**Background**

Electronics firms solder connectors, wires and other late-fitted components to boards by hand, and the joints vary with the operator. They need a robotic soldering cell: a closed cabinet in which a robot solders with a hot iron and wire, while one person loads and unloads boards.

**Goals**

- Soldering continues while the operator changes a board. A loaded board is in the work position within 3 s of the start button.
- Boards measure up to 220 x 180 mm and stand up to 40 mm above their support. Board and fixture together weigh up to 5 kg.
- The robot reaches 450 mm from its base axis and carries a 6 kg tool.
- The iron presses on a joint with no more than 10 N.
- Joints are made under nitrogen. The tip is cleaned without opening the cell.
- A standing operator loads at a height of 900 to 1,100 mm.

**Constraints**

- 20 cells a year.
- At most 1,450 mm wide, 1,500 mm deep and 2,500 mm high with the doors shut, and 500 kg. The cell is rolled into place by hand, then stands firm, with access from all sides.
- Supplies: 230 V single phase, at most 2 kW; air at 6 bar through an 8 mm hose; a 100 mm extraction duct. There is no nitrogen main. Solder is 0.8 mm wire on 500 g reels.
- Two-shift indoor work, with flux fume and falling solder.
- Nobody reaching into the loading opening may be struck or burnt. Opening any door stops every drive. Safety functions meet ISO 13849-1, category 3, PL d.
- The robot's mechanics are the maker's own; drives and controls may be bought.
- The maker is a machine builder with sheet-metal, welding, machining and printing shops. Foundries, forges, moulders, extruders, spring makers, coaters and electronics assemblers supply it.

The designer's answer:

Coordinates: x to the right, y inward from the front doors, z up from the floor.

## Keeping the iron busy

**1. Two independent tables.** One table would leave the robot idle during loading. A turntable would stop it at every swap. Two tables on parallel lanes let the next board wait inside before the last is finished. The tables are 350 x 250 mm, at x ±182, so they pass each other with 14 mm between them and the 744 mm mouth with 15 mm at each side. Their tops are at 1,000 mm. The stroke is 480 mm.

**2. A SCARA arm behind the lanes.** A gantry would need 584 mm of cross travel for two 220 mm boards, and supports on both sides, where the tip cleaners and service doors belong. A SCARA stands on one 216 mm foot. Two 225 mm links give the 450 mm reach.

The elbow's ±145° leaves a dead circle of 135 mm radius round the shoulder. A 220 x 180 board therefore sits toward its table's inner rear corner, 13 mm from the inner edge and 10 mm from the rear. Its corners then lie 146 to 404 mm from the shoulder. The table's outer front corner, at 525 mm, is out of reach.

**3. A cabinet shallower than the arm's circle.** The outer link sweeps a radius of 506 mm. Clearing it at the rear would make the cell about 1,504 mm deep, even with no running clearance. I keep the rear wall at y 980 and cut off the rear corners. The controller's work zone keeps the arm off these walls, and their panes are polycarbonate. The front panes lie outside the sweep and are acrylic.

## Tables under a rain of solder

**4. Guides below the deck.** Rails on top would catch solder and flux. Mine hang under a 12 mm aluminium deck. Two 4 mm steel blades per table rise through 9 mm slots, with 2.5 mm clear on each side. A drip tray below, from y 35 inward, protects the control gear.

Each carriage has four sealed blocks on two size 15 rails. A 50 N load on the table's front edge acts 185 mm from the carriage centre: 9.3 N m, or about 110 N between block pairs 84 mm apart.

**5. A 16 x 10 ball screw and NEMA 23 stepper per lane.** At 250 mm/s the stroke takes 1.9 s, or 2.0 s with ramps. Moving parts and load come to about 10.3 kg. At 2.5 m/s² they need 26 N, or 0.05 N m at the screw, and the screw's own inertia needs as much again. The motor holds 1.9 N m, but gives less at 25 rev/s; its torque curve must confirm the margin.

One bearer per lane is the datum. Its rail shoulder and the dowel seats for the screw's supports are milled in one set-up, so the screw lies parallel to the rail.

## An arm that carries 6 kg

**6. Shoulder and elbow.** Both axes are vertical, so their motors work against inertia, not weight.

- Shoulder: 1.27 N m x 80 x 0.7 = 71 N m. With 6 kg at full reach and about 11 kg of outer arm, the inertia is 6 x 0.45² + 11 x 0.33² = 2.4 kg m², so this gives at most 29 rad/s², less what the drive's own inertia takes.
- Elbow: 0.64 N m x 50 x 0.7 = 22 N m.

Strain wave reducers with crossed roller bearings carry the links directly. The tilting moment at the shoulder is about 67 N m, to be checked against the bearing's rating.

**7. Column and links.** The reducer's 142 mm flange sets the column at 150 mm, with the motor inside its 130 mm bore. The column is cast iron. Its M10 screws pass through the deck into two 20 x 70 mm beams on the frame. The links are cast A356 aluminium. Static bending in the inner link beside the shoulder is only about 4 MPa (55 N m on a section modulus of about 15 cm³), so stiffness governs.

**8. One shaft for lift and roll.** A 20 mm splined ball screw does both. A bridge, pinned to the outer link, holds the lift nut in line with the spline nut.

- Lift: tool and shaft weigh 66 N; the motor gives 0.32 x 2π x 0.9 / 0.02 = 90 N. A brake holds the lift nut when power is off. The weight still tries to screw the shaft down through the held nut with 66 x 0.02 / 2π = 0.21 N m, and only friction in the roll drive would resist this. So the roll motor has a spring-applied brake too, which sees 0.21 / 15 = 0.014 N m. It makes the motor 112 mm long instead of 80, and leaves 3 mm between its sockets and the arm cover. The lift motor's leads pass beside it.
- Roll: 0.32 N m x 5 x 3 x 0.88 = 4.2 N m. The gearhead's plate is 4 mm thick; its 26.3 mm bore is only 2.2 mm deep, and 20 mm wide below that. Bored through at full width, it would cut 0.6 mm into the countersinks.

The lift has 150 mm of stroke. With this head the controller ends it at the work. The raised tip clears the table by 73 mm, and so a 40 mm assembly by 33 mm, less the height of its fixture.

## Landing a hot tip gently

**9. An air slide with a return spring.** A rigid iron would turn height errors into force. This one lands after 15 of its 20 mm: a higher joint stops it earlier, and it can follow a lower one for 5 mm more. At 3.9 bar the pistons give 22.1 N, the moving parts' weight adds about 2.8 N and the spring takes off 16.9 N: 8 N on the joint. The spring's rate is 0.5 N/mm, so a joint that stands 4 mm too high already gets 10 N. With the air off, the spring lifts the iron.

The head's arc slot is struck about the landed tip, so the iron tilts from 0 to 30° and still lands on the roll axis.

**10. Wire and gas.** The feeder rides on the outer link. Its sprung lever presses the wire on a knurled roller with about 25 N. The preheated needle has a 1 mm bore, which passes 0.8 mm wire. A membrane generator makes nitrogen from shop air, so there are no bottles to change. Two tip cleaners and a calibrator stand within reach.

## Hands in the mouth

**11. Light curtains that stop the tables only.** The curtains close off the front and both sides of the loading area. The operator reaches through them for every board, so stopping the arm as well would defeat the first goal. But the tip can come within 448 mm of the front curtain, which is less than an arm's length. This is the design's main open fault.

**12. Two ways to stop.** An open door or the emergency stop acts on each drive twice: on the arm and the tables by safe stop or safe torque off, and by a contactor. Two process contactors cut feeder and heaters, and a two-channel valve vents the air.

## Making 20 a year

- Frame: sawn 50 x 50 x 3 steel tube, welded.
- Skins and doors: mostly 2 mm steel, laser cut, folded and powder coated. No press tools are needed.
- Column and links: sand cast, with machining stock on their seats.
- Bearing blocks, housings and bridge: milled aluminium.
- Arm cover and connector box: printed PA12, which needs no mould.
- Polycarbonate panes: routed, since a laser chars them. Acrylic ones are laser cut.
- Bought: motors, reducers, guides, screws, bearings, iron, instruments, safety gear and controls.

## Cables and hoses

Motor, encoder and head lines rise behind the column into a box. All but the shoulder motor's then run through a 28.5 mm conduit that swivels at both ends. The head's lines hang in a slack loop, which limits roll to ±180°. Leads inside the arm have enough slack to lift off the cover before unplugging.

## Assembly and service

1. Weld and coat the frame and skins; fit feet and castors.
2. Fit the floor units.
3. Build both lanes under the deck and lower it in.
4. Slide in the drip tray and the wired backplate.
5. Bolt on the complete arm.
6. Fit cleaners, instruments, controls, the curtains' emitters and, from above, the corner panes.
7. Lower the roof with the curtains' receivers, hang the doors, lay the cables and test every stop.

The shoulder motor comes out downward through the deck. The nitrogen cap unscrews for a tip change.

## Check against the brief

- **Size:** met; 1,290 x 1,360 x 2,260 mm over handles, buttons and signal tower, where 1,450 x 1,500 x 2,500 mm is allowed.
- **Mass:** 450 of 500 kg by estimate; to be weighed.
- **Rolling and standing:** to be tested. Six castors carry 150 kg each. On four, with the mass centred about 390 mm in by estimate, the rear pair would carry 450 x 330 / 520 = 286 of its 300 kg, and the cabinet would overhang it by 400 mm. So a third pair, with feet of its own, stands beside the frame's two rear legs. On an uneven floor the frame can still rest on four, so the castors' share and the tipping margin need measuring before anyone rolls the cell.
- **Access:** met, with doors on the front, sides and rear.
- **Reach, 450 mm:** met over the tables; the work zone limits it toward the rear.
- **6 kg tool:** the lift motor gives 90 N for 66 N of weight, and the other motors lift nothing; bearing load to be checked.
- **Board size and height:** within the arm's range, if boards sit as in decision 2 and their fixture is lower than the 33 mm left in decision 8. Close to the column the head fits only at some roll angles, so joints there are to be tested.
- **5 kg load within 3 s:** 2.0 s calculated, to which the inner barrier at the mouth will add its opening time; to be tested. The steppers have no encoders, so lost steps show only at the end sensors.
- **Soldering during loading:** provided, but not to be used until the mouth is made safe (see below).
- **Tip force:** 8 N at the set height, calculated without slide friction; to be tested. Friction adds to this as the iron yields, so more than 2 N of it calls for less air pressure. Joints more than 4 mm too high would get over 10 N, so the program must follow the board's heights.
- **Loading height:** met, 1,000 mm at the table top, between 900 and 1,100 mm.
- **Nitrogen:** 2 l/min fitted; joint quality to be tested.
- **Tip cleaning:** two cleaners provided; the head's fit in their wells is to be tested.
- **Power:** met with every unit at its rating; 1,050 + 250 + 60 + 480 / 0.9 = 1,893 of 2,000 W. The supplies' efficiency of 0.9 is assumed, but 0.8 would still give 1,960 W.
- **Air, duct and wire:** met in size, with an 8 mm hose inlet, a 100 mm spigot and a 500 g reel of 0.8 mm wire. The air that the generator and the tip cleaner draw at 6 bar has still to be worked out.
- **Flux fume and falling solder:** deck and drip tray shield the guides and the control gear. The lift shaft is bare, and the extraction flow that keeps fume off it and out of the mouth isn't known yet; it must be calculated before release.
- **Own mechanics:** met; column, links, bridge and the head's frame are the maker's, and the bought reducers and lift screw belong to the drives.
- **Two-shift life and pedestal temperature:** to be tested.
- **Protection at the mouth:** missed. The tables stop, the arm doesn't. A table's front edge also comes within 33 mm of the front curtain, so a hand can touch it before it stops. Before release the cell needs an inner barrier between hands and arm. While it is open, the arm must stop and its hot parts be covered before a hand that passes the curtains can reach them. The gap between tables and curtains, and the speed at which the tables come out, must follow from the tables' stopping time.
- **Doors stop every drive:** provided, with brakes on lift and roll; to be tested, including whether the lift shaft sinks with the power off.
- **Category 3, PL d:** to be validated, including the guard switches wired in chains.

The model doesn't have the changes at the mouth yet: it still lacks the inner barrier and the cover for the hot parts, and it still has the present gap between tables and curtains.

design.py (build123d, millimetres) builds the pieces and their assembly, and ends with product, the parts list, where each made piece names the folder of its shop programs. Part 1 of 5:

FILE: design.py
"""Off-line soldering cell: a 450 mm SCARA with a soldering head, and two shuttle tables, in a guarded steel cabinet."""

import functools
import math
from contextlib import contextmanager

from build123d import *


# ---------------------------------------------------------------- sizes
# Cabinet: y = 0 is the face of the front doors
HALF, SIDE_DEPTH, DEPTH, REAR_HALF = 600, 640, 980, 260
SKIN, STOUT, RETURN, POST, GAP, DOOR_DEPTH, STOP_LIP = 2, 3, 25, 100, 3, 20, 30
SILL, POST_TOP, EAVE, ROOF_TOP, HEIGHT = 100, 1880, 1970, 2025, 2050
LOWER_DOOR, UPPER_DOOR = (SILL, 748), (1148, 1822)
LOWER_HINGES, UPPER_HINGES = (150, 698), (1192, 1778)
FRONT_HALF, SERVICE_HALF, MOUTH_HALF = HALF - POST, 220, 372
HINGE, HINGE_PITCH, HINGE_LEAF, KNUCKLE, DOOR_SWING = 60, 36, 5, 12, 120
HANDLE_PITCH, HANDLE_IN, UPPER_HANDLE, LOWER_HANDLE = 122, 30, 1654, 408
CATCH_DROP, SWITCH_IN, SWITCH_GAP, STRAP_IN, STRAP_Y = 14, 110, 2, 35, 12
PANE, PANE_LAP = 4, 18
TOP_WINDOW = ((60, 440), (1504, 1798))
LOW_WINDOW = ((62, 302), (1178, 1454))
SERVICE_WINDOW = ((-160, 160), (1180, 1790))
CORNER_WINDOW = ((0, 190), (1060, 1790))
INSTRUMENT_X, SHELF_TOP, LEFT_STACK_TOP, RIGHT_UNIT_TOP = (352, 464), 1181, 1382, 1405
MONITOR_CUT, MONITOR_BACK = 14, 45
TRAY_HALF, TRAY_BOLT, TRAY_BOLT_Z, TRAY_ROOT, TRAY_DEPTH, TRAY_SLOPE = 162, 136, 1188, 1152, 200, 8
TRAY_BAR, STIFFENER, STIFFENER_WALL, STIFFENER_HALF = (20, 8), 15, 1.5, 310
BENCH_DEPTH, BENCH_BOTTOM, DECK_TOP, MAT = 320, 880, 965, 3
CANOPY, CANOPY_CORNER = (1895, 1945), 190
CURTAIN_Y, CURTAIN_HALF, SIDE_CURTAIN_X, SIDE_CURTAIN_Y, SIDE_CURTAIN_HALF = -283, 390, 383, -134, 110
CLEAR_STRIP, TAPE, TAPE_WIDTH = 22, 1, 4
BUTTON_X, BUTTON_Z, BUTTON_HOLE = 556, (1508, 1405, 1324, 1243), 22.3
START_X, START_Z, ISOLATOR_AT, SOCKET_X, SOCKET_Z = 244, 905, (548, 597), (532, 571), 756
STRIP_X, STRIP_Z, STRIP_SCREWS = (383, 593), 1036, (410, 565)
TOWER_AT, SPIGOT_AT, SPIGOT = (497, 100), (0, 700), 100
TAB, TAB_REACH, TAB_Y, TAB_SCREW_Z = 6, 60, (50, 590), 1900
LAMP_Y, LAMP_SCREWS = 250, 240

# Frame
TUBE, TUBE_WALL, FOOT_PLATE = 50, 3, 10
CROSS_Y, REAR_Y, LEG_X, REAR_LEG_X, UPRIGHT_X = (100, 540), 930, 550, 200, 455
FRAME_LOW, FRAME_TOP = SILL + FOOT_PLATE, 883
FLOOR_TOP = FRAME_LOW + TUBE + SKIN
FOOT_X, CASTOR_X, FOOT_OUT, REAR_FOOT_IN, REAR_FOOT_Y = 540, 390, 40, 280, 915
BACKPLATE, BACKPLATE_HALF, BACKPLATE_Z, BACKPLATE_BOLTS, DIN_Z = 3, 480, (380, 710), (410, 680), 620
BOARD, BOARD_HOLES, BOARD_AT, BOARD_LIFT = (100, 70, 1.6), (45, 30), (60, 460), 10
DRIP_HALF, DRIP_Y, DRIP_DEPTH, DRIP_LIP = 348, (35, 558), 22, 20
BOARD_PLUGS = {"power": (-40, 17), "inputs": (-40, -8), "tower": (40, 12), "valves": (40, -13)}

# Deck and shuttles
DECK, LANE_X, BEARER_X, BLADE_X, BLADE = 12, 182, 56, 148, 4
DECK_UNDER = DECK_TOP - DECK
TONGUE_HALF, TONGUE_Y, SLOT_Y, SLOT = 365, -267, (-126, 490), 8
LANE_SCREWS = [-248 + 200 * k for k in range(5)]
CENTRE_SCREWS, SIDE_BEAM_X, SIDE_SCREWS = (-248, -58, 132, 322), 416, (252, 452, 652)
TABLE, TABLE_TOP, TABLE_OUT, STROKE, RIGHT_IN = (350, 250, 10), 1000, -125, 480, 430
REAR_SCREWS, REAR_SCREW_Y = (262, 435), 692
TABLE_BAR, TABLE_SCREWS, FIXTURE_PIN = (20, 230, 15), (-98, 98), 6
BEAM, BEARER, BEARER_Y = (20, DECK_UNDER - FRAME_TOP), (20, 25), (-262, 585)
RAIL_Y, RAIL_SCREWS, GUIDE_HEIGHT, BLOCK_Y = (-135, 485), [-98 + 60 * k for k in range(10)], 24, 42
RAIL_WIDTH, RAIL_SHOULDER, DOWEL, BLADE_PIN, HOLLOW_DOWEL, DOWEL_SEAT = 15, 2, 4, 45, (8, 10), 6
CARRIAGE, CARRIAGE_BACK, BLADE_HALF, BLADE_SCREW = (2 * BLADE_X, 126, 10), 60, 57, 25
SCREW_Z, SCREW_LEAD, BUFFER, END_BLOCK, FIXED_BLOCK, MOTOR_PLATE = 924, 10, 12, 20, 21, 12
BEARER_UNDER = DECK_UNDER - BEARER[1]
CARRIAGE_TOP = BEARER_UNDER - GUIDE_HEIGHT
FRONT_STOP = TABLE_OUT + CARRIAGE_BACK - CARRIAGE[1] / 2 - BUFFER
REAR_STOP = FRONT_STOP + STROKE + CARRIAGE[1] + 2 * BUFFER
STEPPER_Y, BLOCK_DROP, SENSOR_X, SENSOR_GAP, SENSOR, BEARING_PROUD, LOCK_SLEEVE = 577, 34, 28, 4, 40, 0.3, 10
STAND_X, STAND_Y, STAND_HALF = (346, 480), 185, 110
DUCT_AT, DUCT_TURN, DUCT_HALF, DUCT_TOP = (-533, 642), 68, 98, 1890
GROMMETS, GROMMET, MOTOR_WAY, DECK_EARTH = ((-478, 618), (0, 845)), 50, 100, (120, 860)

# Arm
ARM_AT, LINK, SHOULDER, ELBOW, ARM_BOLT = (0, 615), 225, -103, 73, 65
SHOULDER_RANGE, ELBOW_RANGE, QUILL_STROKE, QUILL_UP = 130, 145, 150, 43
COLUMN, COLUMN_HEIGHT, COLUMN_WALL, COLUMN_FOOT, FOOT_HEIGHT = 150, 286, 10, 216, 18
PAD_Z, PAD_Y, PAD_SCREWS, VENT_Z, VENT_ANGLES = 150, 80, (29, 36), 222, range(45, 136, 15)
INNER_Z, INNER_HEIGHT, INNER_R, INNER_POCKETS, CAP_SCREW_R = 1288, 50, (70, 55), (59, 44), (64, 49)
OUTER_Z, OUTER_HEIGHT, OUTER_R, OUTER_WALL, OUTER_FLOOR = 1348, 70, 56, 5, 12
COVER_TOP, COVER_WALL, COVER_SCREWS, COVER_SCREW_Z, CONDUIT_X = 235, 3, (20, 130), 64, 15
SPIGOT_DEPTH, HUB_FLOOR, ADAPTER, ADAPTER_RIM, ADAPTER_SPIGOT, SERVO_PILOT = 4, 12, 10, 4, 4, 50
O_RING, O_RING_DEPTH, O_RING_WIDTH, FOOT_PIN, FOOT_PIN_X = 1, 0.8, 1.4, 8, 94
STOP_R, STOP_RING, STOP_INSIDE, SHOULDER_STOP, ELBOW_STOP, ELBOW_STOP_SCREWS = 62, 19, 52, 12, 8, (65, 16)
SHOULDER_GEAR = dict(od=142, flange=24, pcd=130, bolt=5, bolts=8, rear=110, rear_h=18, rear_pcd=96, nose=0, out=100, top=41, out_pcd=80, out_bolt=6, wave=74, seal=82)
ELBOW_GEAR = dict(od=93, flange=16, pcd=84, bolt=4, bolts=6, rear=76, rear_h=12, rear_pcd=64, nose=72, out=60, top=42, out_pcd=46, out_bolt=5, wave=44, seal=54)
BRIDGE_Z, BRIDGE, BRIDGE_BOSSES, ROLL_X, LIFT_X = 48, 8, [(x, y) for x in (62, 168) for y in (-41, 41)], 75, 135
BRIDGE_PINS, BOSS_LENGTH = ((72, -41), (158, 41)), 24
STAND_HEIGHT, STAND_SCREWS, GEARHEAD_SCREWS, GEARHEAD, GEARHEAD_PCD, GEARHEAD_PLATE, TAKE_UP = 41, (14, 35), (13, 28), 45, 34, 4, 2
RING, RING_FLANGE, RING_PCD, NUT, NUT_PCD = 56, 72, 64, 40, 31
BELT_PITCH, BELT_WIDTH, PULLEY_WIDTH, ROLL_TEETH, LIFT_TEETH, QUILL_LEAD = 5, 10, 14, (16, 48), 32, 20
QUILL, QUILL_Z, NOSE, BUMPER, COLLAR = 20, (1215, 1566), (30, 25), 13, (27, 12)
QUILL_FLAT, QUILL_TURN = 9, 90 - SHOULDER - ELBOW

# Soldering head, about the point on the roll axis where the tip lands, with 5 of its stroke left to yield
TIP_Z, IRON_TILT, TILT_RANGE, NEEDLE_TILT, CAMERA_TILT, IRON_STROKE, LANDING = 1016, 20, (0, 30), -30, -18, 20, 15
CLAMP_Z, CLAMP_HEIGHT, CLAMP_HALF, CLAMP_BOLT, PLATE_BOLT = QUILL_Z[0] - TIP_Z, 22, 22, 16, 8
ARC_Y, ARC_PLATE, ARC_R, ARC_SLOT, CAMERA_SCREWS = 30, 6, (163, 195), 178, (171, 187)
HOLDER_Z, HOLDER_Y, HOLDER_SCREWS, NEEDLE_PIVOT = (112, 166), (-13, 11), (10, (125, 160)), (-8, 108)
TIP_LENGTH, TIP, CAP_Z, CAP_THREAD, IRON_TOP = 28, 6, (16, 60), (8, 1, 10), 180
EYE_AT, EYE, EYE_SCREWS = (60, 16), 14, (15, 23)
RETURN_WIRE, RETURN_OUTER, RETURN_FREE, RETURN_POSTS = 1, 10, 36, ((14.5, 118), (21.5, 175))

# Wire feeder, about the drive roller
FEEDER_AT, FEEDER_PLATE, FEEDER_SCREWS = (160, 103, 140), 4, [(135, 28), (185, 28)]
ROLLER, ROLLER_Z, WIRE_W, IDLER = 14, (1, 16), 11, 10
LEVER_U, LEVER_PIVOT, LEVER_Z, LEVER_SWING, TENSION_V = 21, 26, (0.3, 8.3), 3.5, -20
GUIDE_V, GUIDE_SCREWS, WIRE_SENSOR_V, SPOOL_AT, SPINDLE = 25, (-6, 1), -62, (-25, 105), (12, 80.5)
SPRING, SPRING_FREE, SPOOL, DRAG_RING, THRUST_WASHER, LEVER_TAB = 14, 19, 65, 3, 1.5, 26
DRAG_WIRE, DRAG_OUTER, DRAG_SPRING, DRAG_FREE = 0.8, 15, 10, 22

X, Y, Z = Vector(1, 0, 0), Vector(0, 1, 0), Vector(0, 0, 1)
CUT, STANDING, SIDES = Mode.SUBTRACT, (Align.CENTER, Align.CENTER, Align.MIN), (-1, 1)
PITCH = {3: 0.5, 4: 0.7, 5: 0.8, 6: 1, 8: 1.25, 10: 1.5, 12: 1.75, 16: 2}
CLEAR = {3: 3.4, 4: 4.5, 5: 5.5, 6: 6.6, 8: 9, 10: 11}
PRESS, PRESS_IN_NYLON = {4: 0.03, 8: 0.04}, 0.1
COARSE = 4.8  # ISO 273 coarse for M4, where a bought unit's screws lie far apart
SHEET, STEEL, ALU, CAST, CAST_IRON = "steel DC01", "mild steel S235", "aluminium 6061-T6", "aluminium A356", "cast iron"
GUARD = "PC"
GREY, BLACK, WHITE, BRIGHT = "#b9bcc4 paint", "#1c1c1e paint", "#ece8dc paint", "aluminium"
PLASTIC, ZINC = "#161618 plastic", "zinc steel"

# ---------------------------------------------------------------- features
PIECES, FEATURES = {}, []


def piece(name, **facts):
    """Enters a piece in the parts list; its shape carries the list of its holes and threads."""
    def enter(build):
        @functools.cache
        def make():
            FEATURES.clear()
            part = build()
            part.features = getattr(part, "features", list(FEATURES))
            return part
        PIECES[name] = (make, facts)
        return make
    return enter


def made(name, material, finish):
    return piece(name, folder=name.lower().replace(" ", "_"), material=material, finish=finish)


def bought(name, sold_as, finish, grams, **facts):
    return piece(name, bought=sold_as, finish=finish, grams=grams, **facts)


def facing(at, way):
    return Plane(origin=at, z_dir=way).location


def both(v):
    return (-v, v)


def mid(span):
    return (span[0] + span[1]) / 2


def hand(span, side):
    return sorted(side * v for v in span)


def grown(span, by):
    return (span[0] - by, span[1] + by)


def grid(xs, ys, zs):
    xs, ys, zs = (v if isinstance(v, (list, tuple)) else [v] for v in (xs, ys, zs))
    return [(x, y, z) for x in xs for y in ys for z in zs]


def polar(r, angle):
    return (r * math.cos(math.radians(angle)), r * math.sin(math.radians(angle)))


def circle_of(pcd, count, z, first=0, x=0):
    return [(x + u, v, z) for u, v in (polar(pcd / 2, first + 360 * k / count) for k in range(count))]


def mirrored(right):
    """A symmetric outline from its right half, front to back."""
    return right + [(-x, y) for x, y in reversed(right)]


def block(xs, ys, zs, mode=Mode.ADD, r=0, axis=Axis.Z):
    """A box between limits, its edges along the axis rounded by r."""
    (x0, x1), (y0, y1), (z0, z1) = sorted(xs), sorted(ys), sorted(zs)
    box = Solid.make_box(x1 - x0, y1 - y0, z1 - z0, Plane(origin=(x0, y0, z0)))
    add(box.fillet(r, box.edges().filter_by(axis)) if r else box, mode=mode)


def rods(d, points, way, length, mode=Mode.ADD):
    with Locations(*[facing(p, way) for p in points]):
        Cylinder(d / 2, length, align=STANDING, mode=mode)


def disc(d, zs, mode=Mode.ADD, at=(0, 0)):
    rods(d, [(*at, zs[0])], Z, zs[1] - zs[0], mode)


def prism(corners, zs, mode=Mode.ADD, r=0, plane=Plane.XY):
    with BuildSketch(plane.offset(zs[0])) as outline:
        Polygon(*corners, align=None)
        if r:
            fillet(outline.vertices(), r)
    extrude(outline.sketch, zs[1] - zs[0], dir=plane.z_dir, mode=mode)


def hexagon(flats, zs, mode=Mode.ADD):
    prism([polar(flats / math.sqrt(3), 60 * k) for k in range(6)], zs, mode)


def spun(profile):
    """The solid that a profile of (r, z) sweeps about Z."""
    return Solid.revolve(Face(Wire.make_polygon([(r, 0, z) for r, z in profile])), 360, Axis.Z)


def turned(profile, mode=Mode.ADD, at=Location()):
    add(at * spun(profile), mode=mode)


def sector(radii, angles, height):
    """Part of a ring, between two angles."""
    with BuildSketch() as outline:
        with BuildLine():
            for r in radii:
                ThreePointArc(*(polar(r, angle) for angle in (angles[0], mid(angles), angles[1])))
            for angle in angles:
                Line(*(polar(r, angle) for r in radii))
        make_face()
        fillet(outline.vertices(), 1)
    extrude(outline.sketch, height, dir=Z)


def hull(r0, r1, length):
    """Corners of the two tangents between a circle at the origin and one at x = length."""
    angle = math.degrees(math.acos((r0 - r1) / length))
    (a, b), (c, d) = polar(r0, angle), polar(r1, angle)
    return [(a, -b), (length + c, -d), (length + c, d), (a, b)]


def dog_bone(r0, r1, length, z, x=0):
    a, b, c, d = [Vector(x + u, v, z) for u, v in hull(r0, r1, length)]
    return Face(Wire([Edge.make_line(a, b), Edge.make_three_point_arc(b, (x + length + r1, 0, z), c), Edge.make_line(c, d), Edge.make_three_point_arc(d, (x - r0, 0, z), a)]))


def drill(profile, points, way, **facts):
    tool = spun(profile)
    add([facing(p, way) * tool for p in points], mode=CUT)
    FEATURES.extend(dict(at=Vector(p), way=Vector(way), **facts) for p in points)


def holes(d, points, way, depth):
    drill([(0, 0), (d / 2, 0), (d / 2, depth), (0, depth)], points, way, kind="hole", d=d, depth=depth)


def sunk(size, points, way, depth):
    """Countersunk holes for ISO 10642 screws."""
    head, d = 2.24 * size, CLEAR[size]
    drill([(0, 0), (head / 2, 0), (d / 2, (head - d) / 2), (d / 2, depth), (0, depth)], points, way, kind="sunk", d=d, head=head, depth=depth)


def tapped(d, points, way, depth, blind=False, pitch=None):
    """Tapped holes; a blind one is drilled three pitches deeper."""
    pitch = pitch or PITCH[d]
    core, floor = round(d - pitch, 2), depth + 3 * pitch
    end = [(core / 2, depth), (core / 2, floor), (0, floor + 0.3 * core)] if blind else [(0, depth)]
    drill([(0, 0), (d / 2, 0), (d / 2, depth), *end], points, way, kind="tap", d=d, pitch=pitch, depth=depth, floor=floor if blind else None)


def reamed(d, points, way, depth, blind=False):
    """Dowel holes, H7; a blind one ends in the drill's point."""
    drill([(0, 0), (d / 2, 0), (d / 2, depth), (0, depth + 0.3 * d * blind)], points, way, kind="ream", d=d, depth=depth, floor=depth if blind else None)


def seat(d, at, way, depth, through=False):
    """A bored seat with a lead-in of 0.5."""
    drill([(0, 0), (d / 2 + 0.5, 0), (d / 2, 0.5), (d / 2, depth), (0, depth)], [at], way, kind="seat", d=d, depth=depth, through=through)


def threaded(d, at, way, length, pitch=None):
    """A threaded stud."""
    rods(d, [at], way, length)
    FEATURES.append(dict(kind="stud", at=Vector(at), way=Vector(way), d=d, pitch=pitch or PITCH[d], depth=length))


def folded(t, corners, normal, flanges):
    """A sheet t thick, lying from its corners toward normal, and bent at a radius of t.
    flanges: for the edge that starts at a corner, its legs (angle toward the metal's side, outside length). Neighbours are mitred."""
    points, count = [Vector(c) for c in corners], len(corners)
    ways = [(points[(k + 1) % count] - p).normalized() for k, p in enumerate(points)]
    sense = 1 if ways[0].cross(ways[1]).dot(normal) > 0 else -1
    outs = [way.cross(normal) * sense for way in ways]
    setback = lambda angle: (2 * t if angle > 0 else t) * math.tan(math.radians(abs(angle)) / 2)
    insets = [setback(flanges[k][0][0]) if flanges.get(k) else 0 for k in range(count)]
    base = []
    for k, p in enumerate(points):
        sine = ways[k].dot(outs[k - 1])
        base.append(p - ways[k] * (insets[k - 1] / sine) - ways[k - 1] * (insets[k] / ways[k - 1].dot(outs[k])))
    solids = [Solid.extrude(Face(Wire.make_polygon(base)), normal * t)]
    for k, legs in flanges.items():
        way, out, span = ways[k], outs[k], (points[(k + 1) % count] - points[k]).length
        mitres = [math.tan(math.radians(way.get_angle(ways[n % count])) / 2) if flanges.get(n % count) else None for n in (k - 1, k + 1)]

        def ends(section, gap):
            reach = min(p.dot(out) for p in section)
            first, last = (0 if m is None else gap - reach * m for m in mitres)
            return points[k] + way * first, points[k] + way * (span - last)

        corner, heading = Vector(), 0
        axes = lambda a: (out * polar(1, a)[0] + normal * polar(1, a)[1], normal * polar(1, a)[0] - out * polar(1, a)[1])
        for n, (angle, length) in enumerate(legs):
            ahead, inward = axes(heading)
            radius = 2 * t if angle > 0 else -t
            centre = corner - ahead * setback(angle) + inward * radius
            skin, back = ([centre - axes(heading + angle * f)[1] * r for f in (0, 0.5, 1)] for r in (radius, radius - t))
            a, b = ends(skin + back, t / 2)
            sector = Wire([Edge.make_three_point_arc(*(a + p for p in skin)), Edge.make_line(a + skin[2], a + back[2]),
                           Edge.make_three_point_arc(*(a + p for p in back[::-1])), Edge.make_line(a + back[0], a + skin[0])])
            solids.append(Solid.extrude(Face(sector), b - a))
            heading += angle
            ahead, inward = axes(heading)
            corner += ahead * length
            root, tip = skin[2], corner - ahead * (setback(legs[n + 1][0]) if n + 1 < len(legs) else 0)
            (a, b), (c, d) = (ends([p, p + inward * t], 0.2) for p in (root, tip))
            solids.append(Solid.extrude(Face(Wire.make_polygon([a + root, b + root, d + tip, c + tip])), inward * t))
    add(solids)


def panel(xs, zs, t=SKIN, bottom=(), right=(), top=(), left=()):
    """An upright sheet with its face at y = 0, and flanges."""
    (x0, x1), (z0, z1) = xs, zs
    folded(t, [(x0, 0, z0), (x1, 0, z0), (x1, 0, z1), (x0, 0, z1)], Y, {k: legs for k, legs in enumerate((bottom, right, top, left)) if legs})


def opening(xs, zs, r=3):
    block(xs, (0, SKIN), zs, CUT, r, Axis.Y)


# ---------------------------------------------------------------- standard fasteners
SOCKET = {3: 2.5, 4: 3, 5: 4, 6: 5, 8: 6, 10: 8}
CAP_HEAD = {3: 5.5, 4: 7, 5: 8.5, 6: 10, 8: 13, 10: 16}
NUTS = {4: (7, 3.2), 6: (10, 5.2), 12: (18, 10.8), 16: (24, 14.8)}
STANDARDS = {"Cap screw": "ISO4762", "Dome screw": "ISO7380", "Sunk screw": "ISO10642", "Set screw": "ISO4026"}


def make_screw(kind, d, length):
    r, key = d / 2, SOCKET[d]
    with BuildPart() as screw:
        shank = [(0, -length), (0.8 * r, -length), (r, 0.2 * r - length)]
        if kind == "Cap screw":
            turned(shank + [(r, 0), (CAP_HEAD[d] / 2, 0), (CAP_HEAD[d] / 2, 0.9 * d), (0.45 * CAP_HEAD[d], d), (0, d)])
            hexagon(key, (0.45 * d, d), CUT)
        elif kind == "Dome screw":
            head, high = 0.95 * d if d < 6 else 0.875 * d, 0.55 * d
            turned(shank + [(r, 0), (head, 0), (head, 0.15 * high), (0.9 * head, 0.45 * high), (0.68 * head, 0.8 * high), (0.45 * head, high), (0, high)])
            hexagon(0.62 * d, (0.35 * high, high), CUT)
        elif kind == "Sunk screw":
            turned(shank + [(r, -0.62 * d), (1.12 * d, 0), (0, 0)])
            hexagon(0.65 * d, (-0.4 * d, 0), CUT)
        else:
            turned(shank + [(r, 0), (0, 0)])
            hexagon(d / 2, (-0.45 * d, 0), CUT)
    return screw.part


def make_nut(d, flats, high):
    with BuildPart() as nut:
        hexagon(flats, (0, high))
        disc(d, (0, high), CUT)
    return nut.part


for size, (flats, high) in NUTS.items():
    piece(f"Nut M{size}", bought=f"ISO4032 M{size}")(functools.partial(make_nut, size, flats, high))
for size, (flats, high) in {8: (13, 4), 12: (18, 6)}.items():
    piece(f"Thin nut M{size}", bought=f"ISO4035 M{size}x1")(functools.partial(make_nut, size, flats, high))


@piece("Lock nut M4", bought="ISO10511 M4")
def make_nylon_nut():
    with BuildPart() as nut:
        hexagon(7, (0, 3.2))
        turned([(0, 3.2), (3.3, 3.2), (2.8, 5), (0, 5)])
        disc(4, (0, 5), CUT)
    return nut.part


def make_stud(d, length):
    with BuildPart() as stud:
        disc(d, (0, length))
    return stud.part


for size, length, coat in ((4, 8, GREY), (4, 12, GREY), (4, 20, GREY), (6, 16, BLACK)):
    piece(f"Stud M{size}x{length}", bought=f"STUD M{size}x{length}", finish=coat)(functools.partial(make_stud, size, length))


def make_dowel(d, length):
    r, lead = d / 2, 0.1 * d
    with BuildPart() as pin:
        turned([(0, 0), (r - lead, 0), (r, lead), (r, length - lead), (r - lead, length), (0, length)])
    return pin.part


for size, length in ((DOWEL, 12), (FOOT_PIN, 24)):
    piece(f"Dowel {size}x{length}", bought=f"ISO2338 {size}x{length}")(functools.partial(make_dowel, size, length))


def make_diamond_pin(d, length):  # its head is relieved along x, so it only clocks what the round dowel has placed
    r, head, land, waist, lead, shank = (d + PRESS[d]) / 2, 0.995 * d / 2, 0.15 * d, 0.7 * d, 0.1 * d, length / 2
    with BuildPart() as pin:
        turned([(0, shank), (head, shank), (head, length - lead), (head - lead, length), (0, length)])
        prism(mirrored([(land / 2, -r), (waist / 2, 0), (land / 2, r)]), (shank, length), Mode.INTERSECT)
        turned([(0, 0), (r - lead, 0), (r, lead), (r, shank), (0, shank)])
    return pin.part


for size, length, grams in ((DOWEL, 12, 1), (FOOT_PIN, 24, 7)):
    bought(f"Diamond pin {size}x{length}", f"diamond locating pin {size} x {length}, half of it a press-fit shank", "steel", grams, material="steel")(functools.partial(make_diamond_pin, size, length))


@bought("Hollow dowel", "hollow dowel 8 x 10, for an M5 screw", "steel", 2, material="steel")
def make_hollow_dowel():
    (d, length), bore, lead = HOLLOW_DOWEL, CLEAR[5] / 2, 0.5
    with BuildPart() as dowel:
        turned([(bore, 0), (d / 2 - lead, 0), (d / 2, lead), (d / 2, length - lead), (d / 2 - lead, length), (bore, length)])
    return dowel.part


def make_o_ring(bore):
    with BuildPart() as ring:
        Torus((bore + O_RING) / 2, O_RING / 2)
    return ring.part


for size in (SERVO_PILOT, SHOULDER_GEAR["seal"], ELBOW_GEAR["seal"]):
    piece(f"O-ring {size}", bought=f"ORING {size}x{O_RING}", material="rubber NBR")(functools.partial(make_o_ring, size))


@piece("Dome nut M6", bought="DIN1587 M6")
def make_dome_nut():
    with BuildPart() as nut:
        hexagon(10, (0, 4.8))
        turned([(0, 4.8), (4.75, 4.8), (4.75, 7.2), (4.1, 9.6), (2.4, 11.4), (0, 12)])
        disc(6, (0, 7.2), CUT)
    return nut.part


def make_clinch_nut(d, outside, high):
    shank = CLINCH_HOLE[d] / 2
    with BuildPart() as nut:
        turned([(d / 2, -0.9), (shank, -0.9), (shank, 0), (outside / 2, 0), (outside / 2, high), (d / 2, high)])
    return nut.part


CLINCH_HOLE = {4: 5.4, 6: 8.7}
for size, (outside, high) in {4: (7.9, 2), 6: (11, 4)}.items():
    piece(f"Clinch nut M{size}", bought=f"CLINCH M{size}")(functools.partial(make_clinch_nut, size, outside, high))


def make_ring(bore, outside, width):
    with BuildPart() as ring:
        turned([(bore / 2, 0), (outside / 2, 0), (outside / 2, width), (bore / 2, width)])
    return ring.part


WASHER, LARGE_WASHER = {4: 0.8, 6: 1.6}, 1.6
for size, (bore, outside) in {4: (4.3, 9), 6: (6.4, 12)}.items():
    piece(f"Washer M{size}", bought=f"ISO7089 M{size}")(functools.partial(make_ring, bore, outside, WASHER[size]))
LOCK_WASHER = {3: (3.2, 5.5, 0.45), 4: (4.3, 7, 0.5), 5: (5.3, 9, 0.6), 6: (6.4, 10, 0.7), 8: (8.4, 13, 0.8)}  # about as wide as the heads
for size, sizes in LOCK_WASHER.items():
    bought(f"Lock washer M{size}", f"serrated lock washer M{size}, {sizes[1]} x {sizes[2]}", ZINC, round(0.007 * size**2, 2), material="steel")(functools.partial(make_ring, *sizes))
bought("Large washer", "heavy washer M4, DIN 7349", ZINC, 1.2, material="steel")(functools.partial(make_ring, 4.3, 12, LARGE_WASHER))
for number, (bore, outside, width) in {"6000": (10, 26, 8), "6001": (12, 28, 8), "623": (3, 10, 4)}.items():
    race = round(bore + 0.32 * (outside - bore), 1)
    piece(f"Inner ring {number}", bought=f"BEARING {number}")(functools.partial(make_ring, bore, race, width))
    piece(f"Outer ring {number}", bought=f"BEARING {number}")(functools.partial(make_ring, race + 0.1, outside, width))


# ---------------------------------------------------------------- frame
LEG = FRAME_TOP - FRAME_LOW - 2 * TUBE
SPUR = REAR_Y - CROSS_Y[1] - TUBE
SPUR_Y = mid((CROSS_Y[1], REAR_Y))
BEARER_BOLTS = (600, 730)
FRAME_HALF = LEG_X + TUBE / 2
DRIP_SCREW_X, DRIP_TOP = DRIP_HALF + DRIP_LIP / 2 + 1, FRAME_TOP - TUBE


def tube(length):
    """Square tube along X, about its middle."""
    block(both(length / 2), both(TUBE / 2), both(TUBE / 2), r=4, axis=Axis.X)
    block(both(length / 2), both(TUBE / 2 - TUBE_WALL), both(TUBE / 2 - TUBE_WALL), CUT, 1, Axis.X)


def rail(length, bolts=(), size=8, taps=()):
    with BuildPart() as part:
        tube(length)
        if bolts:
            holes(CLEAR[size], grid(bolts, 0, TUBE / 2), -Z, TUBE_WALL)
            holes(2 * size, grid(bolts, 0, -TUBE / 2), Z, TUBE_WALL)  # lets the head in
        if taps:
            tapped(4, grid(taps, 0, -TUBE / 2), Z, TUBE_WALL)
    return part.part


@made("Bottom rail", STEEL, GREY)
def make_bottom_rail():
    return rail(2 * FRAME_HALF)


@made("Top rail", STEEL, GREY)
def make_top_rail():
    return rail(2 * FRAME_HALF, (-SIDE_BEAM_X, 0, SIDE_BEAM_X), taps=both(DRIP_SCREW_X))


@made("Side rail", STEEL, GREY)
def make_side_rail():
    return rail(CROSS_Y[1] - CROSS_Y[0] - TUBE)


@made("Bottom spur", STEEL, GREY)
def make_bottom_spur():
    return rail(SPUR)


@made("Top spur", STEEL, GREY)
def make_top_spur():
    return rail(SPUR, [y - SPUR_Y for y in BEARER_BOLTS])


@made("Rear rail", STEEL, GREY)
def make_rear_rail():
    return rail(2 * REAR_LEG_X + TUBE)


@made("Leg", STEEL, GREY)
def make_leg():
    return rail(LEG)


@made("Upright", STEEL, GREY)
def make_upright():
    return rail(LEG, [z - mid((FRAME_LOW, FRAME_TOP)) for z in BACKPLATE_BOLTS], 6)


@made("Foot plate", STEEL, GREY)
def make_foot_plate():
    with BuildPart() as plate:
        block((CASTOR_X - 45, FRAME_HALF), (-RETURN - TUBE, TUBE / 2), both(FOOT_PLATE / 2), r=5)
        holes(17.5, [(FOOT_X, -FOOT_OUT, FOOT_PLATE / 2)], -Z, FOOT_PLATE)
        holes(13, [(CASTOR_X, -FOOT_OUT, FOOT_PLATE / 2)], -Z, FOOT_PLATE)
    return plate.part


@made("Drip tray", SHEET, GREY)
def make_drip_tray():  # it catches what falls through the deck's slots, above all live parts, and comes out aslant through the lower doors
    z, end, side = DRIP_TOP - DRIP_DEPTH, [(90, DRIP_DEPTH - 6)], [(90, DRIP_DEPTH - SKIN), (-90, DRIP_LIP)]
    with BuildPart() as tray:
        folded(SKIN, [(-DRIP_HALF, DRIP_Y[0], z), (DRIP_HALF, DRIP_Y[0], z), (DRIP_HALF, DRIP_Y[1], z), (-DRIP_HALF, DRIP_Y[1], z)], Z, {0: end, 1: side, 2: end, 3: side})
        for s, y in zip(SIDES, DRIP_Y):  # the lips end square
            block(both(DRIP_HALF + DRIP_LIP), (y - s * 1.5 * SKIN, y + s * DRIP_LIP), (DRIP_TOP - SKIN, DRIP_TOP), CUT)
        holes(CLEAR[4], grid(both(DRIP_SCREW_X), CROSS_Y, DRIP_TOP), -Z, SKIN)
    return tray.part


# Units that stand on the floor: centre, then width, depth and height
FLOOR_UNITS = {"Robot controller": ((-230, 300), (420, 300, 180)), "Computer": ((230, 300), (260, 200, 90)), "Nitrogen generator": ((-20, 740), (440, 100, 220))}
INLETS, FLOOR_EARTHS = ((380, 660), (330, 660)), ((380, 595), (-480, 480))


def unit_screws(size, z=0, at=(0, 0)):
    """Where a boxed unit is screwed down, through the flanges at its two ends."""
    return grid([at[0] + s * (size[0] / 2 + 9) for s in SIDES], at[1], z)


@made("Floor", SHEET, GREY)
def make_floor():
    notch, edge = TUBE / 2 + 5, DEPTH - RETURN
    right = [(FRAME_HALF, RETURN)]
    for y in CROSS_Y:
        right += [(FRAME_HALF, y - notch), (LEG_X - notch, y - notch), (LEG_X - notch, y + notch), (FRAME_HALF, y + notch)]
    right += [(FRAME_HALF, SIDE_DEPTH - 12), (REAR_HALF - 12, edge), (REAR_LEG_X + notch, edge), (REAR_LEG_X + notch, REAR_Y - notch), (REAR_LEG_X - notch, REAR_Y - notch), (REAR_LEG_X - notch, edge)]
    with BuildPart() as floor:
        prism(mirrored(right), (-SKIN, 0))
        for x in both(UPRIGHT_X):
            block(grown((x, x), notch), grown((CROSS_Y[1],) * 2, notch), (-SKIN, 0), CUT, 3)
        holes(CLINCH_HOLE[4], [p for at, size in FLOOR_UNITS.values() for p in unit_screws(size, 0, at)], -Z, SKIN)
        holes(20.3, [(*at, 0) for at in INLETS], -Z, SKIN)
        holes(4, [(*at, 0) for at in FLOOR_EARTHS], -Z, SKIN)
        for k in range(8):  # cooling air
            block((-100 + 24 * k, -88 + 24 * k), (420, 500), (-SKIN, 0), CUT, 5)
    return floor.part


# ---------------------------------------------------------------- cabinet
# Each face has its own axes: x to the right and y inward, as seen from outside
FRONT = Location()
RIGHT = Pos(HALF, SIDE_DEPTH / 2) * Rot(0, 0, 90)
LEFT = Pos(-HALF, SIDE_DEPTH / 2) * Rot(0, 0, -90)
REAR = Pos(0, DEPTH) * Rot(0, 0, 180)
CORNER = {s: Pos(s * mid((HALF, REAR_HALF)), mid((SIDE_DEPTH, DEPTH))) * Rot(0, 0, s * 135) for s in SIDES}
CORNER_HALF = (HALF - REAR_HALF) / math.sqrt(2)
ALL_HINGES = LOWER_HINGES + UPPER_HINGES
EDGE, DOOR_EDGE = [(90, RETURN)], [(90, DOOR_DEPTH)]
DOOR_STOP = [(90, DOOR_DEPTH), (-90, STOP_LIP)]
LID_EDGE = 15


def hinge_screws(x, heights, y=0):
    return grid(x, y, [z + dz for z in heights for dz in both(HINGE_PITCH / 2)])


def post_leaf(half):
    return half - GAP / 2 + HINGE_PITCH / 2


def door_leaf(half):
    return half - GAP / 2 - HINGE_PITCH / 2


def pane_studs(window, y=0):
    return grid(list(grown(window[0], PANE_LAP / 2)), y, list(grown(window[1], PANE_LAP / 2)))


def turned_window(window, side):
    return (hand(window[0], side), window[1])


def front_post(side):
    outer = [(90, POST), (90, RETURN)]
    with BuildPart() as post:
        panel(hand((FRONT_HALF, HALF), side), (SILL, POST_TOP), left=EDGE if side > 0 else outer, right=outer if side > 0 else EDGE)
        holes(CLINCH_HOLE[6], hinge_screws(side * post_leaf(FRONT_HALF), ALL_HINGES), Y, SKIN)
        holes(BUTTON_HOLE, grid(side * BUTTON_X, 0, BUTTON_Z), Y, SKIN)
        holes(CLEAR[3], [(side * STRIP_SCREWS[1], 0, STRIP_Z)], Y, SKIN)
        if side > 0:
            holes(BUTTON_HOLE, [(ISOLATOR_AT[0], 0, ISOLATOR_AT[1]), *grid(SOCKET_X, 0, SOCKET_Z)], Y, SKIN)
    return post.part


@made("Left post", SHEET, GREY)
def make_left_post():
    return front_post(-1)


@made("Right post", SHEET, GREY)
def make_right_post():
    return front_post(1)


def corner_wall(side):
    """The slanted rear wall, with the hinge post of the side doors and the post of the rear doors."""
    to_side, to_rear = [(45, POST), (90, RETURN)], [(45, REAR_HALF - SERVICE_HALF), (90, RETURN)]
    window = turned_window(CORNER_WINDOW, side)
    with BuildPart() as wall:
        panel(both(CORNER_HALF), (SILL, POST_TOP), left=to_side if side > 0 else to_rear, right=to_rear if side > 0 else to_side)
        opening(*window)
        holes(4, pane_studs(window), Y, SKIN)
        for face, edge in [(RIGHT, 1), (REAR, -1)] if side > 0 else [(LEFT, -1)]:
            local = Plane(CORNER[side].inverse() * face)
            holes(CLINCH_HOLE[6], [local.from_local_coords(p) for p in hinge_screws(edge * post_leaf(SERVICE_HALF), ALL_HINGES)], local.y_dir, SKIN)
    return wall.part


@made("Left corner wall", SHEET, GREY)
def make_left_corner_wall():
    return corner_wall(-1)


@made("Right corner wall", SHEET, GREY)
def make_right_corner_wall():
    return corner_wall(1)


def header(half, zs, fixings, switches, catches=()):
    """A fixed panel over a door; its lip carries the catch, the earth strap and the guard switch. With catches, a second lip stops the door above."""
    z = zs[0] - GAP - CATCH_DROP
    with BuildPart() as part:
        panel(both(half), zs, top=DOOR_STOP if catches else EDGE, bottom=DOOR_STOP)
        holes(CLEAR[4], grid(fixings, DOOR_DEPTH, z) + grid(catches, DOOR_DEPTH, zs[1] + GAP + CATCH_DROP), Y, SKIN)
        holes(12.3, grid(switches, DOOR_DEPTH, z), Y, SKIN)
    return part.part


UPPER_CATCH, LOWER_CATCH, FRONT_STRAP = SERVICE_HALF - 22, SERVICE_HALF - 75, FRONT_HALF - STRAP_IN


@made("Front lintel", SHEET, GREY)
def make_front_lintel():
    return header(FRONT_HALF - 0.5, (UPPER_DOOR[1] + GAP, POST_TOP), both(HANDLE_IN) + both(FRONT_STRAP), both(SWITCH_IN))


@made("Apron", SHEET, GREY)
def make_apron():
    return header(FRONT_HALF, (LOWER_DOOR[1] + GAP, BENCH_BOTTOM), both(HANDLE_IN) + both(FRONT_STRAP), both(SWITCH_IN))


@made("Service lintel", SHEET, GREY)
def make_service_lintel():
    return header(SERVICE_HALF, (UPPER_DOOR[1] + GAP, POST_TOP), both(UPPER_CATCH), [0])


@made("Waist panel", SHEET, GREY)
def make_waist_panel():
    return header(SERVICE_HALF, (LOWER_DOOR[1] + GAP, UPPER_DOOR[0] - GAP), both(LOWER_CATCH), [0], both(UPPER_CATCH))


def mouth_block(side):
    deep = [(90, 2 * RETURN)]
    with BuildPart() as part:
        panel(hand((MOUTH_HALF, FRONT_HALF), side), (BENCH_BOTTOM, UPPER_DOOR[0] - GAP), left=deep if side > 0 else EDGE, right=EDGE if side > 0 else deep)
        holes(CLEAR[3], [(side * STRIP_SCREWS[0], 0, STRIP_Z)], Y, SKIN)
    return part.part


@made("Left block", SHEET, GREY)
def make_left_block():
    return mouth_block(-1)


@made("Right block", SHEET, GREY)
def make_right_block():
    return mouth_block(1)


@made("Guard strip", "acetal (POM)", PLASTIC)
def make_guard_strip():
    with BuildPart() as strip:
        block(STRIP_X, (-12, 0), both(7))
        tapped(3, grid(STRIP_SCREWS, 0, 0), -Y, 7.5, True)
    return strip.part


@made("Weld tab", STEEL, GREY)
def make_weld_tab():
    with BuildPart() as tab:
        block(both(25), (-TAB_REACH, 15), (0, TAB), r=4)
        tapped(6, [(0, 0, TAB)], -Z, TAB)
    return tab.part


CURTAINS = [(Pos(0, CURTAIN_Y), CURTAIN_HALF), *[(Pos(s * SIDE_CURTAIN_X, SIDE_CURTAIN_Y) * Rot(0, 0, 90), SIDE_CURTAIN_HALF) for s in SIDES]]
BENCH_SCREWS = grid((-500, 0, 500), LID_EDGE - BENCH_DEPTH, 0)
COVER_BOLTS = grid(both(HALF - SKIN - TAB_REACH), -40, 0)
CANOPY_SCREWS = grid((-370, 0, 370), LID_EDGE - BENCH_DEPTH, 0) + grid(both(HALF - LID_EDGE), -60, 0)
CURTAIN_SCREWS = [tuple(Plane(place).from_local_coords((x, 0, 0))) for place, half in CURTAINS for x in both(half - 50)]


def level(points, z):
    return [(x, y, z) for x, y, _ in points]


def curtain_slots(width, zs, shorter=0):
    block(both(CURTAIN_HALF - shorter), grown((CURTAIN_Y,) * 2, width / 2), zs, CUT)
    for x in both(SIDE_CURTAIN_X):
        block(grown((x, x), width / 2), grown((SIDE_CURTAIN_Y,) * 2, SIDE_CURTAIN_HALF - shorter), zs, CUT)


@made("Bench", SHEET, GREY)
def make_bench():
    top, under = DECK_TOP - MAT, BENCH_BOTTOM + SKIN
    fascia = [(90, top - under)]
    with BuildPart() as bench:
        folded(SKIN, [(-HALF, 0, top), (-HALF, -BENCH_DEPTH, top), (HALF, -BENCH_DEPTH, top), (HALF, 0, top)], -Z, {0: fascia, 1: fascia + EDGE, 2: fascia})
        block(both(TONGUE_HALF + 1), (TONGUE_Y - 1, 0), (top - SKIN, top), CUT)
        curtain_slots(14, (top - SKIN, top), 6)
        holes(BUTTON_HOLE, grid(both(START_X), -BENCH_DEPTH, START_Z), Y, SKIN)
        holes(CLINCH_HOLE[4], level(BENCH_SCREWS, under), Z, SKIN)
    return bench.part


@made("Bench cover", SHEET, GREY)
def make_bench_cover():
    with BuildPart() as cover:
        block(both(HALF - 3), (3 - BENCH_DEPTH, -1), (0, SKIN), r=3)
        holes(CLEAR[4], BENCH_SCREWS, Z, SKIN)
        holes(COARSE, CURTAIN_SCREWS, Z, SKIN)
        holes(CLEAR[6], COVER_BOLTS, Z, SKIN)
    return cover.part


@made("Bench mat", "rubber NBR", "#2a2b2f plastic")
def make_bench_mat():
    with BuildPart() as mat:
        block(both(HALF - 1), (1 - BENCH_DEPTH, 0), (-MAT, 0))
        block(both(TONGUE_HALF + 1), (TONGUE_Y - 1, 0), (-MAT, 0), CUT)
        curtain_slots(23, (-MAT, 0))
    return mat.part


def curtain_strip(half):
    with BuildPart() as strip:
        block(both(half - 0.5), both(CLEAR_STRIP / 2), (TAPE - MAT, 0), r=1)
    return strip.part


def make_tape(half):  # it gives as the acrylic grows on the steel
    with BuildPart() as tape:
        block(both(half - 2), both(TAPE_WIDTH / 2), (0, TAPE))
    return tape.part


for length, half in {"Long": CURTAIN_HALF, "Short": SIDE_CURTAIN_HALF}.items():
    bought(f"{length} tape", f"clear double-sided acrylic foam tape 4 x 1, {2 * half - 4} long", "clear", round(0.008 * half, 1), material="foam")(functools.partial(make_tape, half))


@made("Long strip", "acrylic", "clear")
def make_long_strip():
    return curtain_strip(CURTAIN_HALF)


@made("Short strip", "acrylic", "clear")
def make_short_strip():
    return curtain_strip(SIDE_CURTAIN_HALF)


HIP = ROOF_TOP - EAVE


def roof_plan(inset):
    cut = inset * math.tan(math.radians(22.5))
    return mirrored([(HALF - inset, inset), (HALF - inset, SIDE_DEPTH - cut), (REAR_HALF - cut, DEPTH - inset)])


@made("Roof plate", SHEET, GREY)
def make_roof_plate():
    with BuildPart() as roof:
        prism(roof_plan(HIP + RETURN), (ROOF_TOP - SKIN, ROOF_TOP))
        holes(SPIGOT - 4, [(*SPIGOT_AT, ROOF_TOP)], -Z, SKIN)
        holes(BUTTON_HOLE, [(*TOWER_AT, ROOF_TOP)], -Z, SKIN)
        holes(COARSE, grid(both(LAMP_SCREWS), LAMP_Y, ROOF_TOP), -Z, SKIN)
    return roof.part


def eave(k, way=Z, *drilled):
    """One side of the roof, counted from the right toward the rear: skirt, hip and a lip that is welded to the plate."""
    skirt = [(45, HIP * math.sqrt(2)), (45, EAVE - POST_TOP)]
    inner, outer = roof_plan(HIP + RETURN), roof_plan(-5)
    with BuildPart() as part:
        folded(SKIN, [(x, y, ROOF_TOP) for x, y in roof_plan(HIP)], -Z, {n: skirt + (EDGE if n == 5 else []) for n in range(6)})
        prism([inner[k], outer[k], outer[(k + 1) % 6], inner[(k + 1) % 6]], (POST_TOP, ROOF_TOP), Mode.INTERSECT)
        for d, points in drilled:
            holes(d, points, way, SKIN)
    return part.part


ROOF_EARTH = (-HALF, 500, 1930)


@made("Right eave", SHEET, GREY)
def make_right_eave():
    return eave(0, -X, (CLEAR[6], grid(HALF, TAB_Y, TAB_SCREW_Z)))


@made("Corner eave", SHEET, GREY)
def make_corner_eave():
    return eave(1)


@made("Rear eave", SHEET, GREY)
def make_rear_eave():
    return eave(2)


@made("Left eave", SHEET, GREY)
def make_left_eave():
    return eave(4, X, (CLEAR[6], grid(-HALF, TAB_Y, TAB_SCREW_Z)), (4, [ROOF_EARTH]))


@made("Front eave", SHEET, GREY)
def make_front_eave():
    return eave(5, Y, (EYE, [(0, 0, mid(CANOPY))]))  # way for the receivers' cables


@made("Exhaust spigot", STEEL, GREY)
def make_exhaust_spigot():
    with BuildPart() as spigot:
        disc(SPIGOT, (0, HEIGHT - ROOF_TOP))
        disc(SPIGOT - 4, (0, HEIGHT - ROOF_TOP), CUT)
    return spigot.part


def canopy_plan(inset):
    cut = inset * math.tan(math.radians(22.5))
    return mirrored([(HALF - CANOPY_CORNER - cut, inset - BENCH_DEPTH), (HALF - inset, CANOPY_CORNER - BENCH_DEPTH + cut), (HALF - inset, -inset / 3)])


@made("Canopy", SHEET, GREY)
def make_canopy():
    z0, z1 = CANOPY[0], CANOPY[1] - SKIN
    with BuildPart() as canopy:
        folded(SKIN, [(x, y, z0) for x, y in canopy_plan(0)], Z, {k: [(90, z1 - z0)] + ([] if k in (0, 4) else EDGE) for k in (0, 1, 3, 4, 5)})
        curtain_slots(20, (z0, z0 + SKIN), 6)
        holes(CLINCH_HOLE[4], level(CANOPY_SCREWS, z1), -Z, SKIN)
    return canopy.part


@made("Canopy lid", SHEET, GREY)
def make_canopy_lid():
    with BuildPart() as lid:
        prism(canopy_plan(3), (-SKIN, 0), r=3)
        holes(CLEAR[4], CANOPY_SCREWS, -Z, SKIN)
        holes(COARSE, CURTAIN_SCREWS, -Z, SKIN)
    return lid.part


def door(xs, zs, hinge_x, hinges):
    panel(xs, zs, SKIN, DOOR_EDGE, DOOR_EDGE, DOOR_EDGE, DOOR_EDGE)
    holes(CLEAR[6], hinge_screws(hinge_x, hinges), Y, SKIN)
    holes(4, [(xs[hinge_x > 0], STRAP_Y, mid(zs))], X * -math.copysign(1, hinge_x), SKIN)  # earth stud

def handle_screws(x, z, y=0):
    return grid(x, y, [z + dz for dz in both(HANDLE_PITCH / 2)])


def front_door(side, zs, hinges, handle):
    door(hand((GAP / 2, FRONT_HALF - GAP), side), zs, side * door_leaf(FRONT_HALF), hinges)
    holes(CLEAR[6], handle_screws(side * HANDLE_IN, handle), Y, SKIN)


TRAY_X = mid(LOW_WINDOW[0])
TRAY_BOLTS = grid([TRAY_X + x for x in both(TRAY_BOLT)], 0, TRAY_BOLT_Z)
RIGHT_STUDS = level(TRAY_BOLTS, LOW_WINDOW[1][1] + PANE_LAP / 2)
SERVICE_HANDLE = (HANDLE_IN - SERVICE_HALF - 5 + GAP, mid(UPPER_DOOR))
PULL_AT, PULL = (45 - SERVICE_HALF, mid(LOWER_DOOR)), (14, 45)


@made("Upper left door", SHEET, GREY)
def make_upper_left_door():
    with BuildPart() as part:
        front_door(-1, UPPER_DOOR, UPPER_HINGES, UPPER_HANDLE)
        opening(hand(INSTRUMENT_X, -1), (SHELF_TOP, LEFT_STACK_TOP), 1)
        for window in (TOP_WINDOW, LOW_WINDOW):
            opening(*turned_window(window, -1))
            holes(4, pane_studs(turned_window(window, -1)), Y, SKIN)
    return part.part


@made("Upper right door", SHEET, GREY)
def make_upper_right_door():
    with BuildPart() as part:
        front_door(1, UPPER_DOOR, UPPER_HINGES, UPPER_HANDLE)
        opening(INSTRUMENT_X, (SHELF_TOP, RIGHT_UNIT_TOP), 1)
        opening(*LOW_WINDOW)
        opening(*(grown(span, -MONITOR_CUT) for span in TOP_WINDOW), 1)
        holes(4, RIGHT_STUDS, Y, SKIN)
        holes(CLEAR[6], TRAY_BOLTS, Y, SKIN)
    return part.part


@made("Lower left door", SHEET, GREY)
def make_lower_left_door():
    with BuildPart() as part:
        front_door(-1, LOWER_DOOR, LOWER_HINGES, LOWER_HANDLE)
    return part.part


@made("Lower right door", SHEET, GREY)
def make_lower_right_door():
    with BuildPart() as part:
        front_door(1, LOWER_DOOR, LOWER_HINGES, LOWER_HANDLE)
    return part.part


@made("Upper service door", SHEET, GREY)
def make_upper_service_door():
    """Hinged on the right; turned upside down, it hinges on the left."""
    with BuildPart() as part:
        door(both(SERVICE_HALF - GAP), UPPER_DOOR, door_leaf(SERVICE_HALF), UPPER_HINGES)
        opening(*SERVICE_WINDOW)
        holes(4, pane_studs(SERVICE_WINDOW), Y, SKIN)
        holes(CLEAR[6], handle_screws(*SERVICE_HANDLE), Y, SKIN)
    return part.part


@made("Door stiffener", STEEL, GREY)
def make_door_stiffener():  # a closed section, so that the glazed door doesn't twist
    with BuildPart() as part:
        block(both(STIFFENER_HALF), both(STIFFENER / 2), both(STIFFENER / 2), r=2.5, axis=Axis.X)
        block(both(STIFFENER_HALF), *[both(STIFFENER / 2 - STIFFENER_WALL)] * 2, CUT, 1, Axis.X)
    return part.part


@made("Lower service door", SHEET, GREY)
def make_lower_service_door():
    with BuildPart() as part:
        door(both(SERVICE_HALF - GAP), LOWER_DOOR, door_leaf(SERVICE_HALF), LOWER_HINGES)
        opening(*(grown((at, at), half) for at, half in zip(PULL_AT, PULL)), 6)  # for the recessed grip
        for k in range(-6, 7):  # vents
            opening((-100, 120), grown((PULL_AT[1] + 20 * k,) * 2, 3), 2.5)
    return part.part


def pane(window, switch_x=0, ends=()):
    with BuildPart() as part:
        block(grown(window[0], PANE_LAP), (0, PANE), grown(window[1], PANE_LAP), r=4, axis=Axis.Y)
        for end in ends:  # notched where the guard switch looks at the door
            z = mid(UPPER_DOOR) + end * (UPPER_DOOR[1] - CATCH_DROP - mid(UPPER_DOOR))
            block(grown((switch_x,) * 2, 9), (0, PANE), (z - 8 * end, z + 20 * end), CUT, 4, Axis.Y)
        holes(5, pane_studs(window), Y, PANE)
    return part.part


@made("Top pane", "acrylic", "clear")
def make_top_pane():
    return pane(turned_window(TOP_WINDOW, -1), -SWITCH_IN, [1])


@made("Left pane", "acrylic", "clear")
def make_left_pane():
    return pane(turned_window(LOW_WINDOW, -1))


# The arm can reach the rear door and the slanted walls, so their panes are of polycarbonate
@made("Service pane", GUARD, "clear")
def make_service_pane():
    return pane(SERVICE_WINDOW, 0, SIDES)


@made("Corner pane", GUARD, "clear")
def make_corner_pane():
    return pane(CORNER_WINDOW)


@made("Right pane", "acrylic", "clear")
def make_right_pane():
    with BuildPart() as part:
        block(grown(LOW_WINDOW[0], 28), (0, PANE), grown(LOW_WINDOW[1], PANE_LAP), r=4, axis=Axis.Y)
        holes(5, RIGHT_STUDS, Y, PANE)
        holes(7, TRAY_BOLTS, Y, PANE)
    return part.part


TRAY_FLOOR = Plane(origin=(0, 0, TRAY_ROOT), x_dir=X, z_dir=Z).rotated((TRAY_SLOPE, 0, 0))
KEYBOARD_SCREWS = grid(both(110), -105, 0)


@made("Keyboard tray", STEEL, BLACK)
def make_keyboard_tray():
    top, ear = TRAY_BOLT_Z + 12, TRAY_BOLT - 16
    with BuildPart() as tray:
        corners = [(-TRAY_HALF, 0, TRAY_ROOT), (TRAY_HALF, 0, TRAY_ROOT), (TRAY_HALF, 0, top), (-TRAY_HALF, 0, top)]
        folded(STOUT, corners, -Y, {0: [(90 - TRAY_SLOPE, TRAY_DEPTH), (90, 16)]})
        block(both(ear), (-STOUT, 0), (LOW_WINDOW[1][0] - 2, top + 20), CUT, 5, Axis.Y)
        fillet(tray.edges().filter_by(Axis.Y).group_by(Axis.Z)[-1], 7)
        holes(CLEAR[6], grid(both(TRAY_BOLT), 0, TRAY_BOLT_Z), -Y, STOUT)
        holes(CLEAR[4], [TRAY_FLOOR.from_local_coords(p) for p in KEYBOARD_SCREWS], TRAY_FLOOR.z_dir, STOUT)
    return tray.part


@made("Tray cheek", STEEL, BLACK)
def make_tray_cheek():
    on_floor = lambda y, z: tuple(TRAY_FLOOR.from_local_coords((0, y, STOUT + z)))[1:]
    top, front = TRAY_BOLT_Z + 5, 10 - TRAY_DEPTH
    with BuildPart() as cheek:
        prism([(-STOUT, top), (-10, top), on_floor(-45, 13), on_floor(front, 13), on_floor(front, 0), on_floor(-9, 0), (-STOUT, TRAY_ROOT + 9)], both(STOUT / 2), r=1.5, plane=Plane.YZ)
    return cheek.part


@made("Tray bar", STEEL, GREY)
def make_tray_bar():  # behind the pane, it takes the moment of a hand that leans on the tray
    (w, t), zs = TRAY_BAR, grown(LOW_WINDOW[1], PANE_LAP)
    with BuildPart() as bar:
        block(both(w / 2), (0, t), zs)
        holes(CLEAR[6], [(0, 0, TRAY_BOLT_Z)], Y, t)
        holes(CLEAR[4], [(0, 0, RIGHT_STUDS[0][2])], Y, t)
    return bar.part


MONITOR_AT = Pos(mid(TOP_WINDOW[0]), 0, mid(TOP_WINDOW[1]))
MONITOR_HALF = [(span[1] - span[0]) / 2 for span in TOP_WINDOW]
MONITOR_SCREWS = grid(MONITOR_HALF[0] - 32, MONITOR_BACK, both(60))


@made("Monitor clamp", SHEET, BLACK)
def make_monitor_clamp():
    x0, x1, y = MONITOR_HALF[0] - 45, MONITOR_HALF[0] - 4, MONITOR_BACK + SKIN
    with BuildPart() as clamp:
        folded(SKIN, [(x0, y, -80), (x1, y, -80), (x1, y, 80), (x0, y, 80)], -Y, {1: [(90, MONITOR_BACK)]})
        holes(CLEAR[4], MONITOR_SCREWS, Y, SKIN)
    return clamp.part


STAND_FEET, SHELF_SCREWS = grid(STAND_X[1] + 22, both(90), DECK_TOP), grid(mid(INSTRUMENT_X), both(45), SHELF_TOP)
UNIT_SCREWS, STAND_SCREW = grid(0, [y for _, y, _ in SHELF_SCREWS], 0), (STAND_X[0], -80, SHELF_TOP - 18)


@made("Instrument stand", SHEET, "#8c8e92 paint")
def make_instrument_stand():
    (x0, x1), t = STAND_X, STOUT
    with BuildPart() as stand:
        corners = [(x0, -STAND_HALF, SHELF_TOP), (x1, -STAND_HALF, SHELF_TOP), (x1, STAND_HALF, SHELF_TOP), (x0, STAND_HALF, SHELF_TOP)]
        folded(t, corners, -Z, {1: [(90, SHELF_TOP - DECK_TOP - t), (-90, 35)], 3: [(90, 30)]})
        tapped(4, [STAND_SCREW], X, t)
        holes(CLEAR[6], STAND_FEET, Z, t)
        holes(CLEAR[4], SHELF_SCREWS, -Z, t)
    return stand.part


DUCT = Pos(*DUCT_AT) * Rot(0, 0, DUCT_TURN)
DUCT_SCREWS, DUCT_TAB = grid(both(55), -17, DECK_TOP), CORNER[-1] * Pos(185, SKIN + TAB_REACH, DUCT_TOP)


@made("Duct cover", SHEET, "#45424e paint")
def make_duct_cover():
    with BuildPart() as cover:
        panel(both(DUCT_HALF), (DECK_TOP + STOUT, DUCT_TOP - STOUT), STOUT, bottom=[(-90, 26)], top=[(-90, 28)])
        holes(CLEAR[6], [(DUCT.inverse() * DUCT_TAB).position], -Z, STOUT)  # its head is screwed to the roof
        holes(CLEAR[5], DUCT_SCREWS, Z, STOUT)
    return cover.part


DIN_SCREWS, DRIVER_X, VALVE_X, DUMP_X, GEAR_Z = (-400, 0, 400), (-380, -250), 300, 180, 460
DRIVER_SCREWS, VALVE_SCREWS = grid(0, 0, both(56)), grid(both(46), 0, 0)
BOARD_SCREWS = grid(both(BOARD_HOLES[0]), both(BOARD_HOLES[1]), 0)
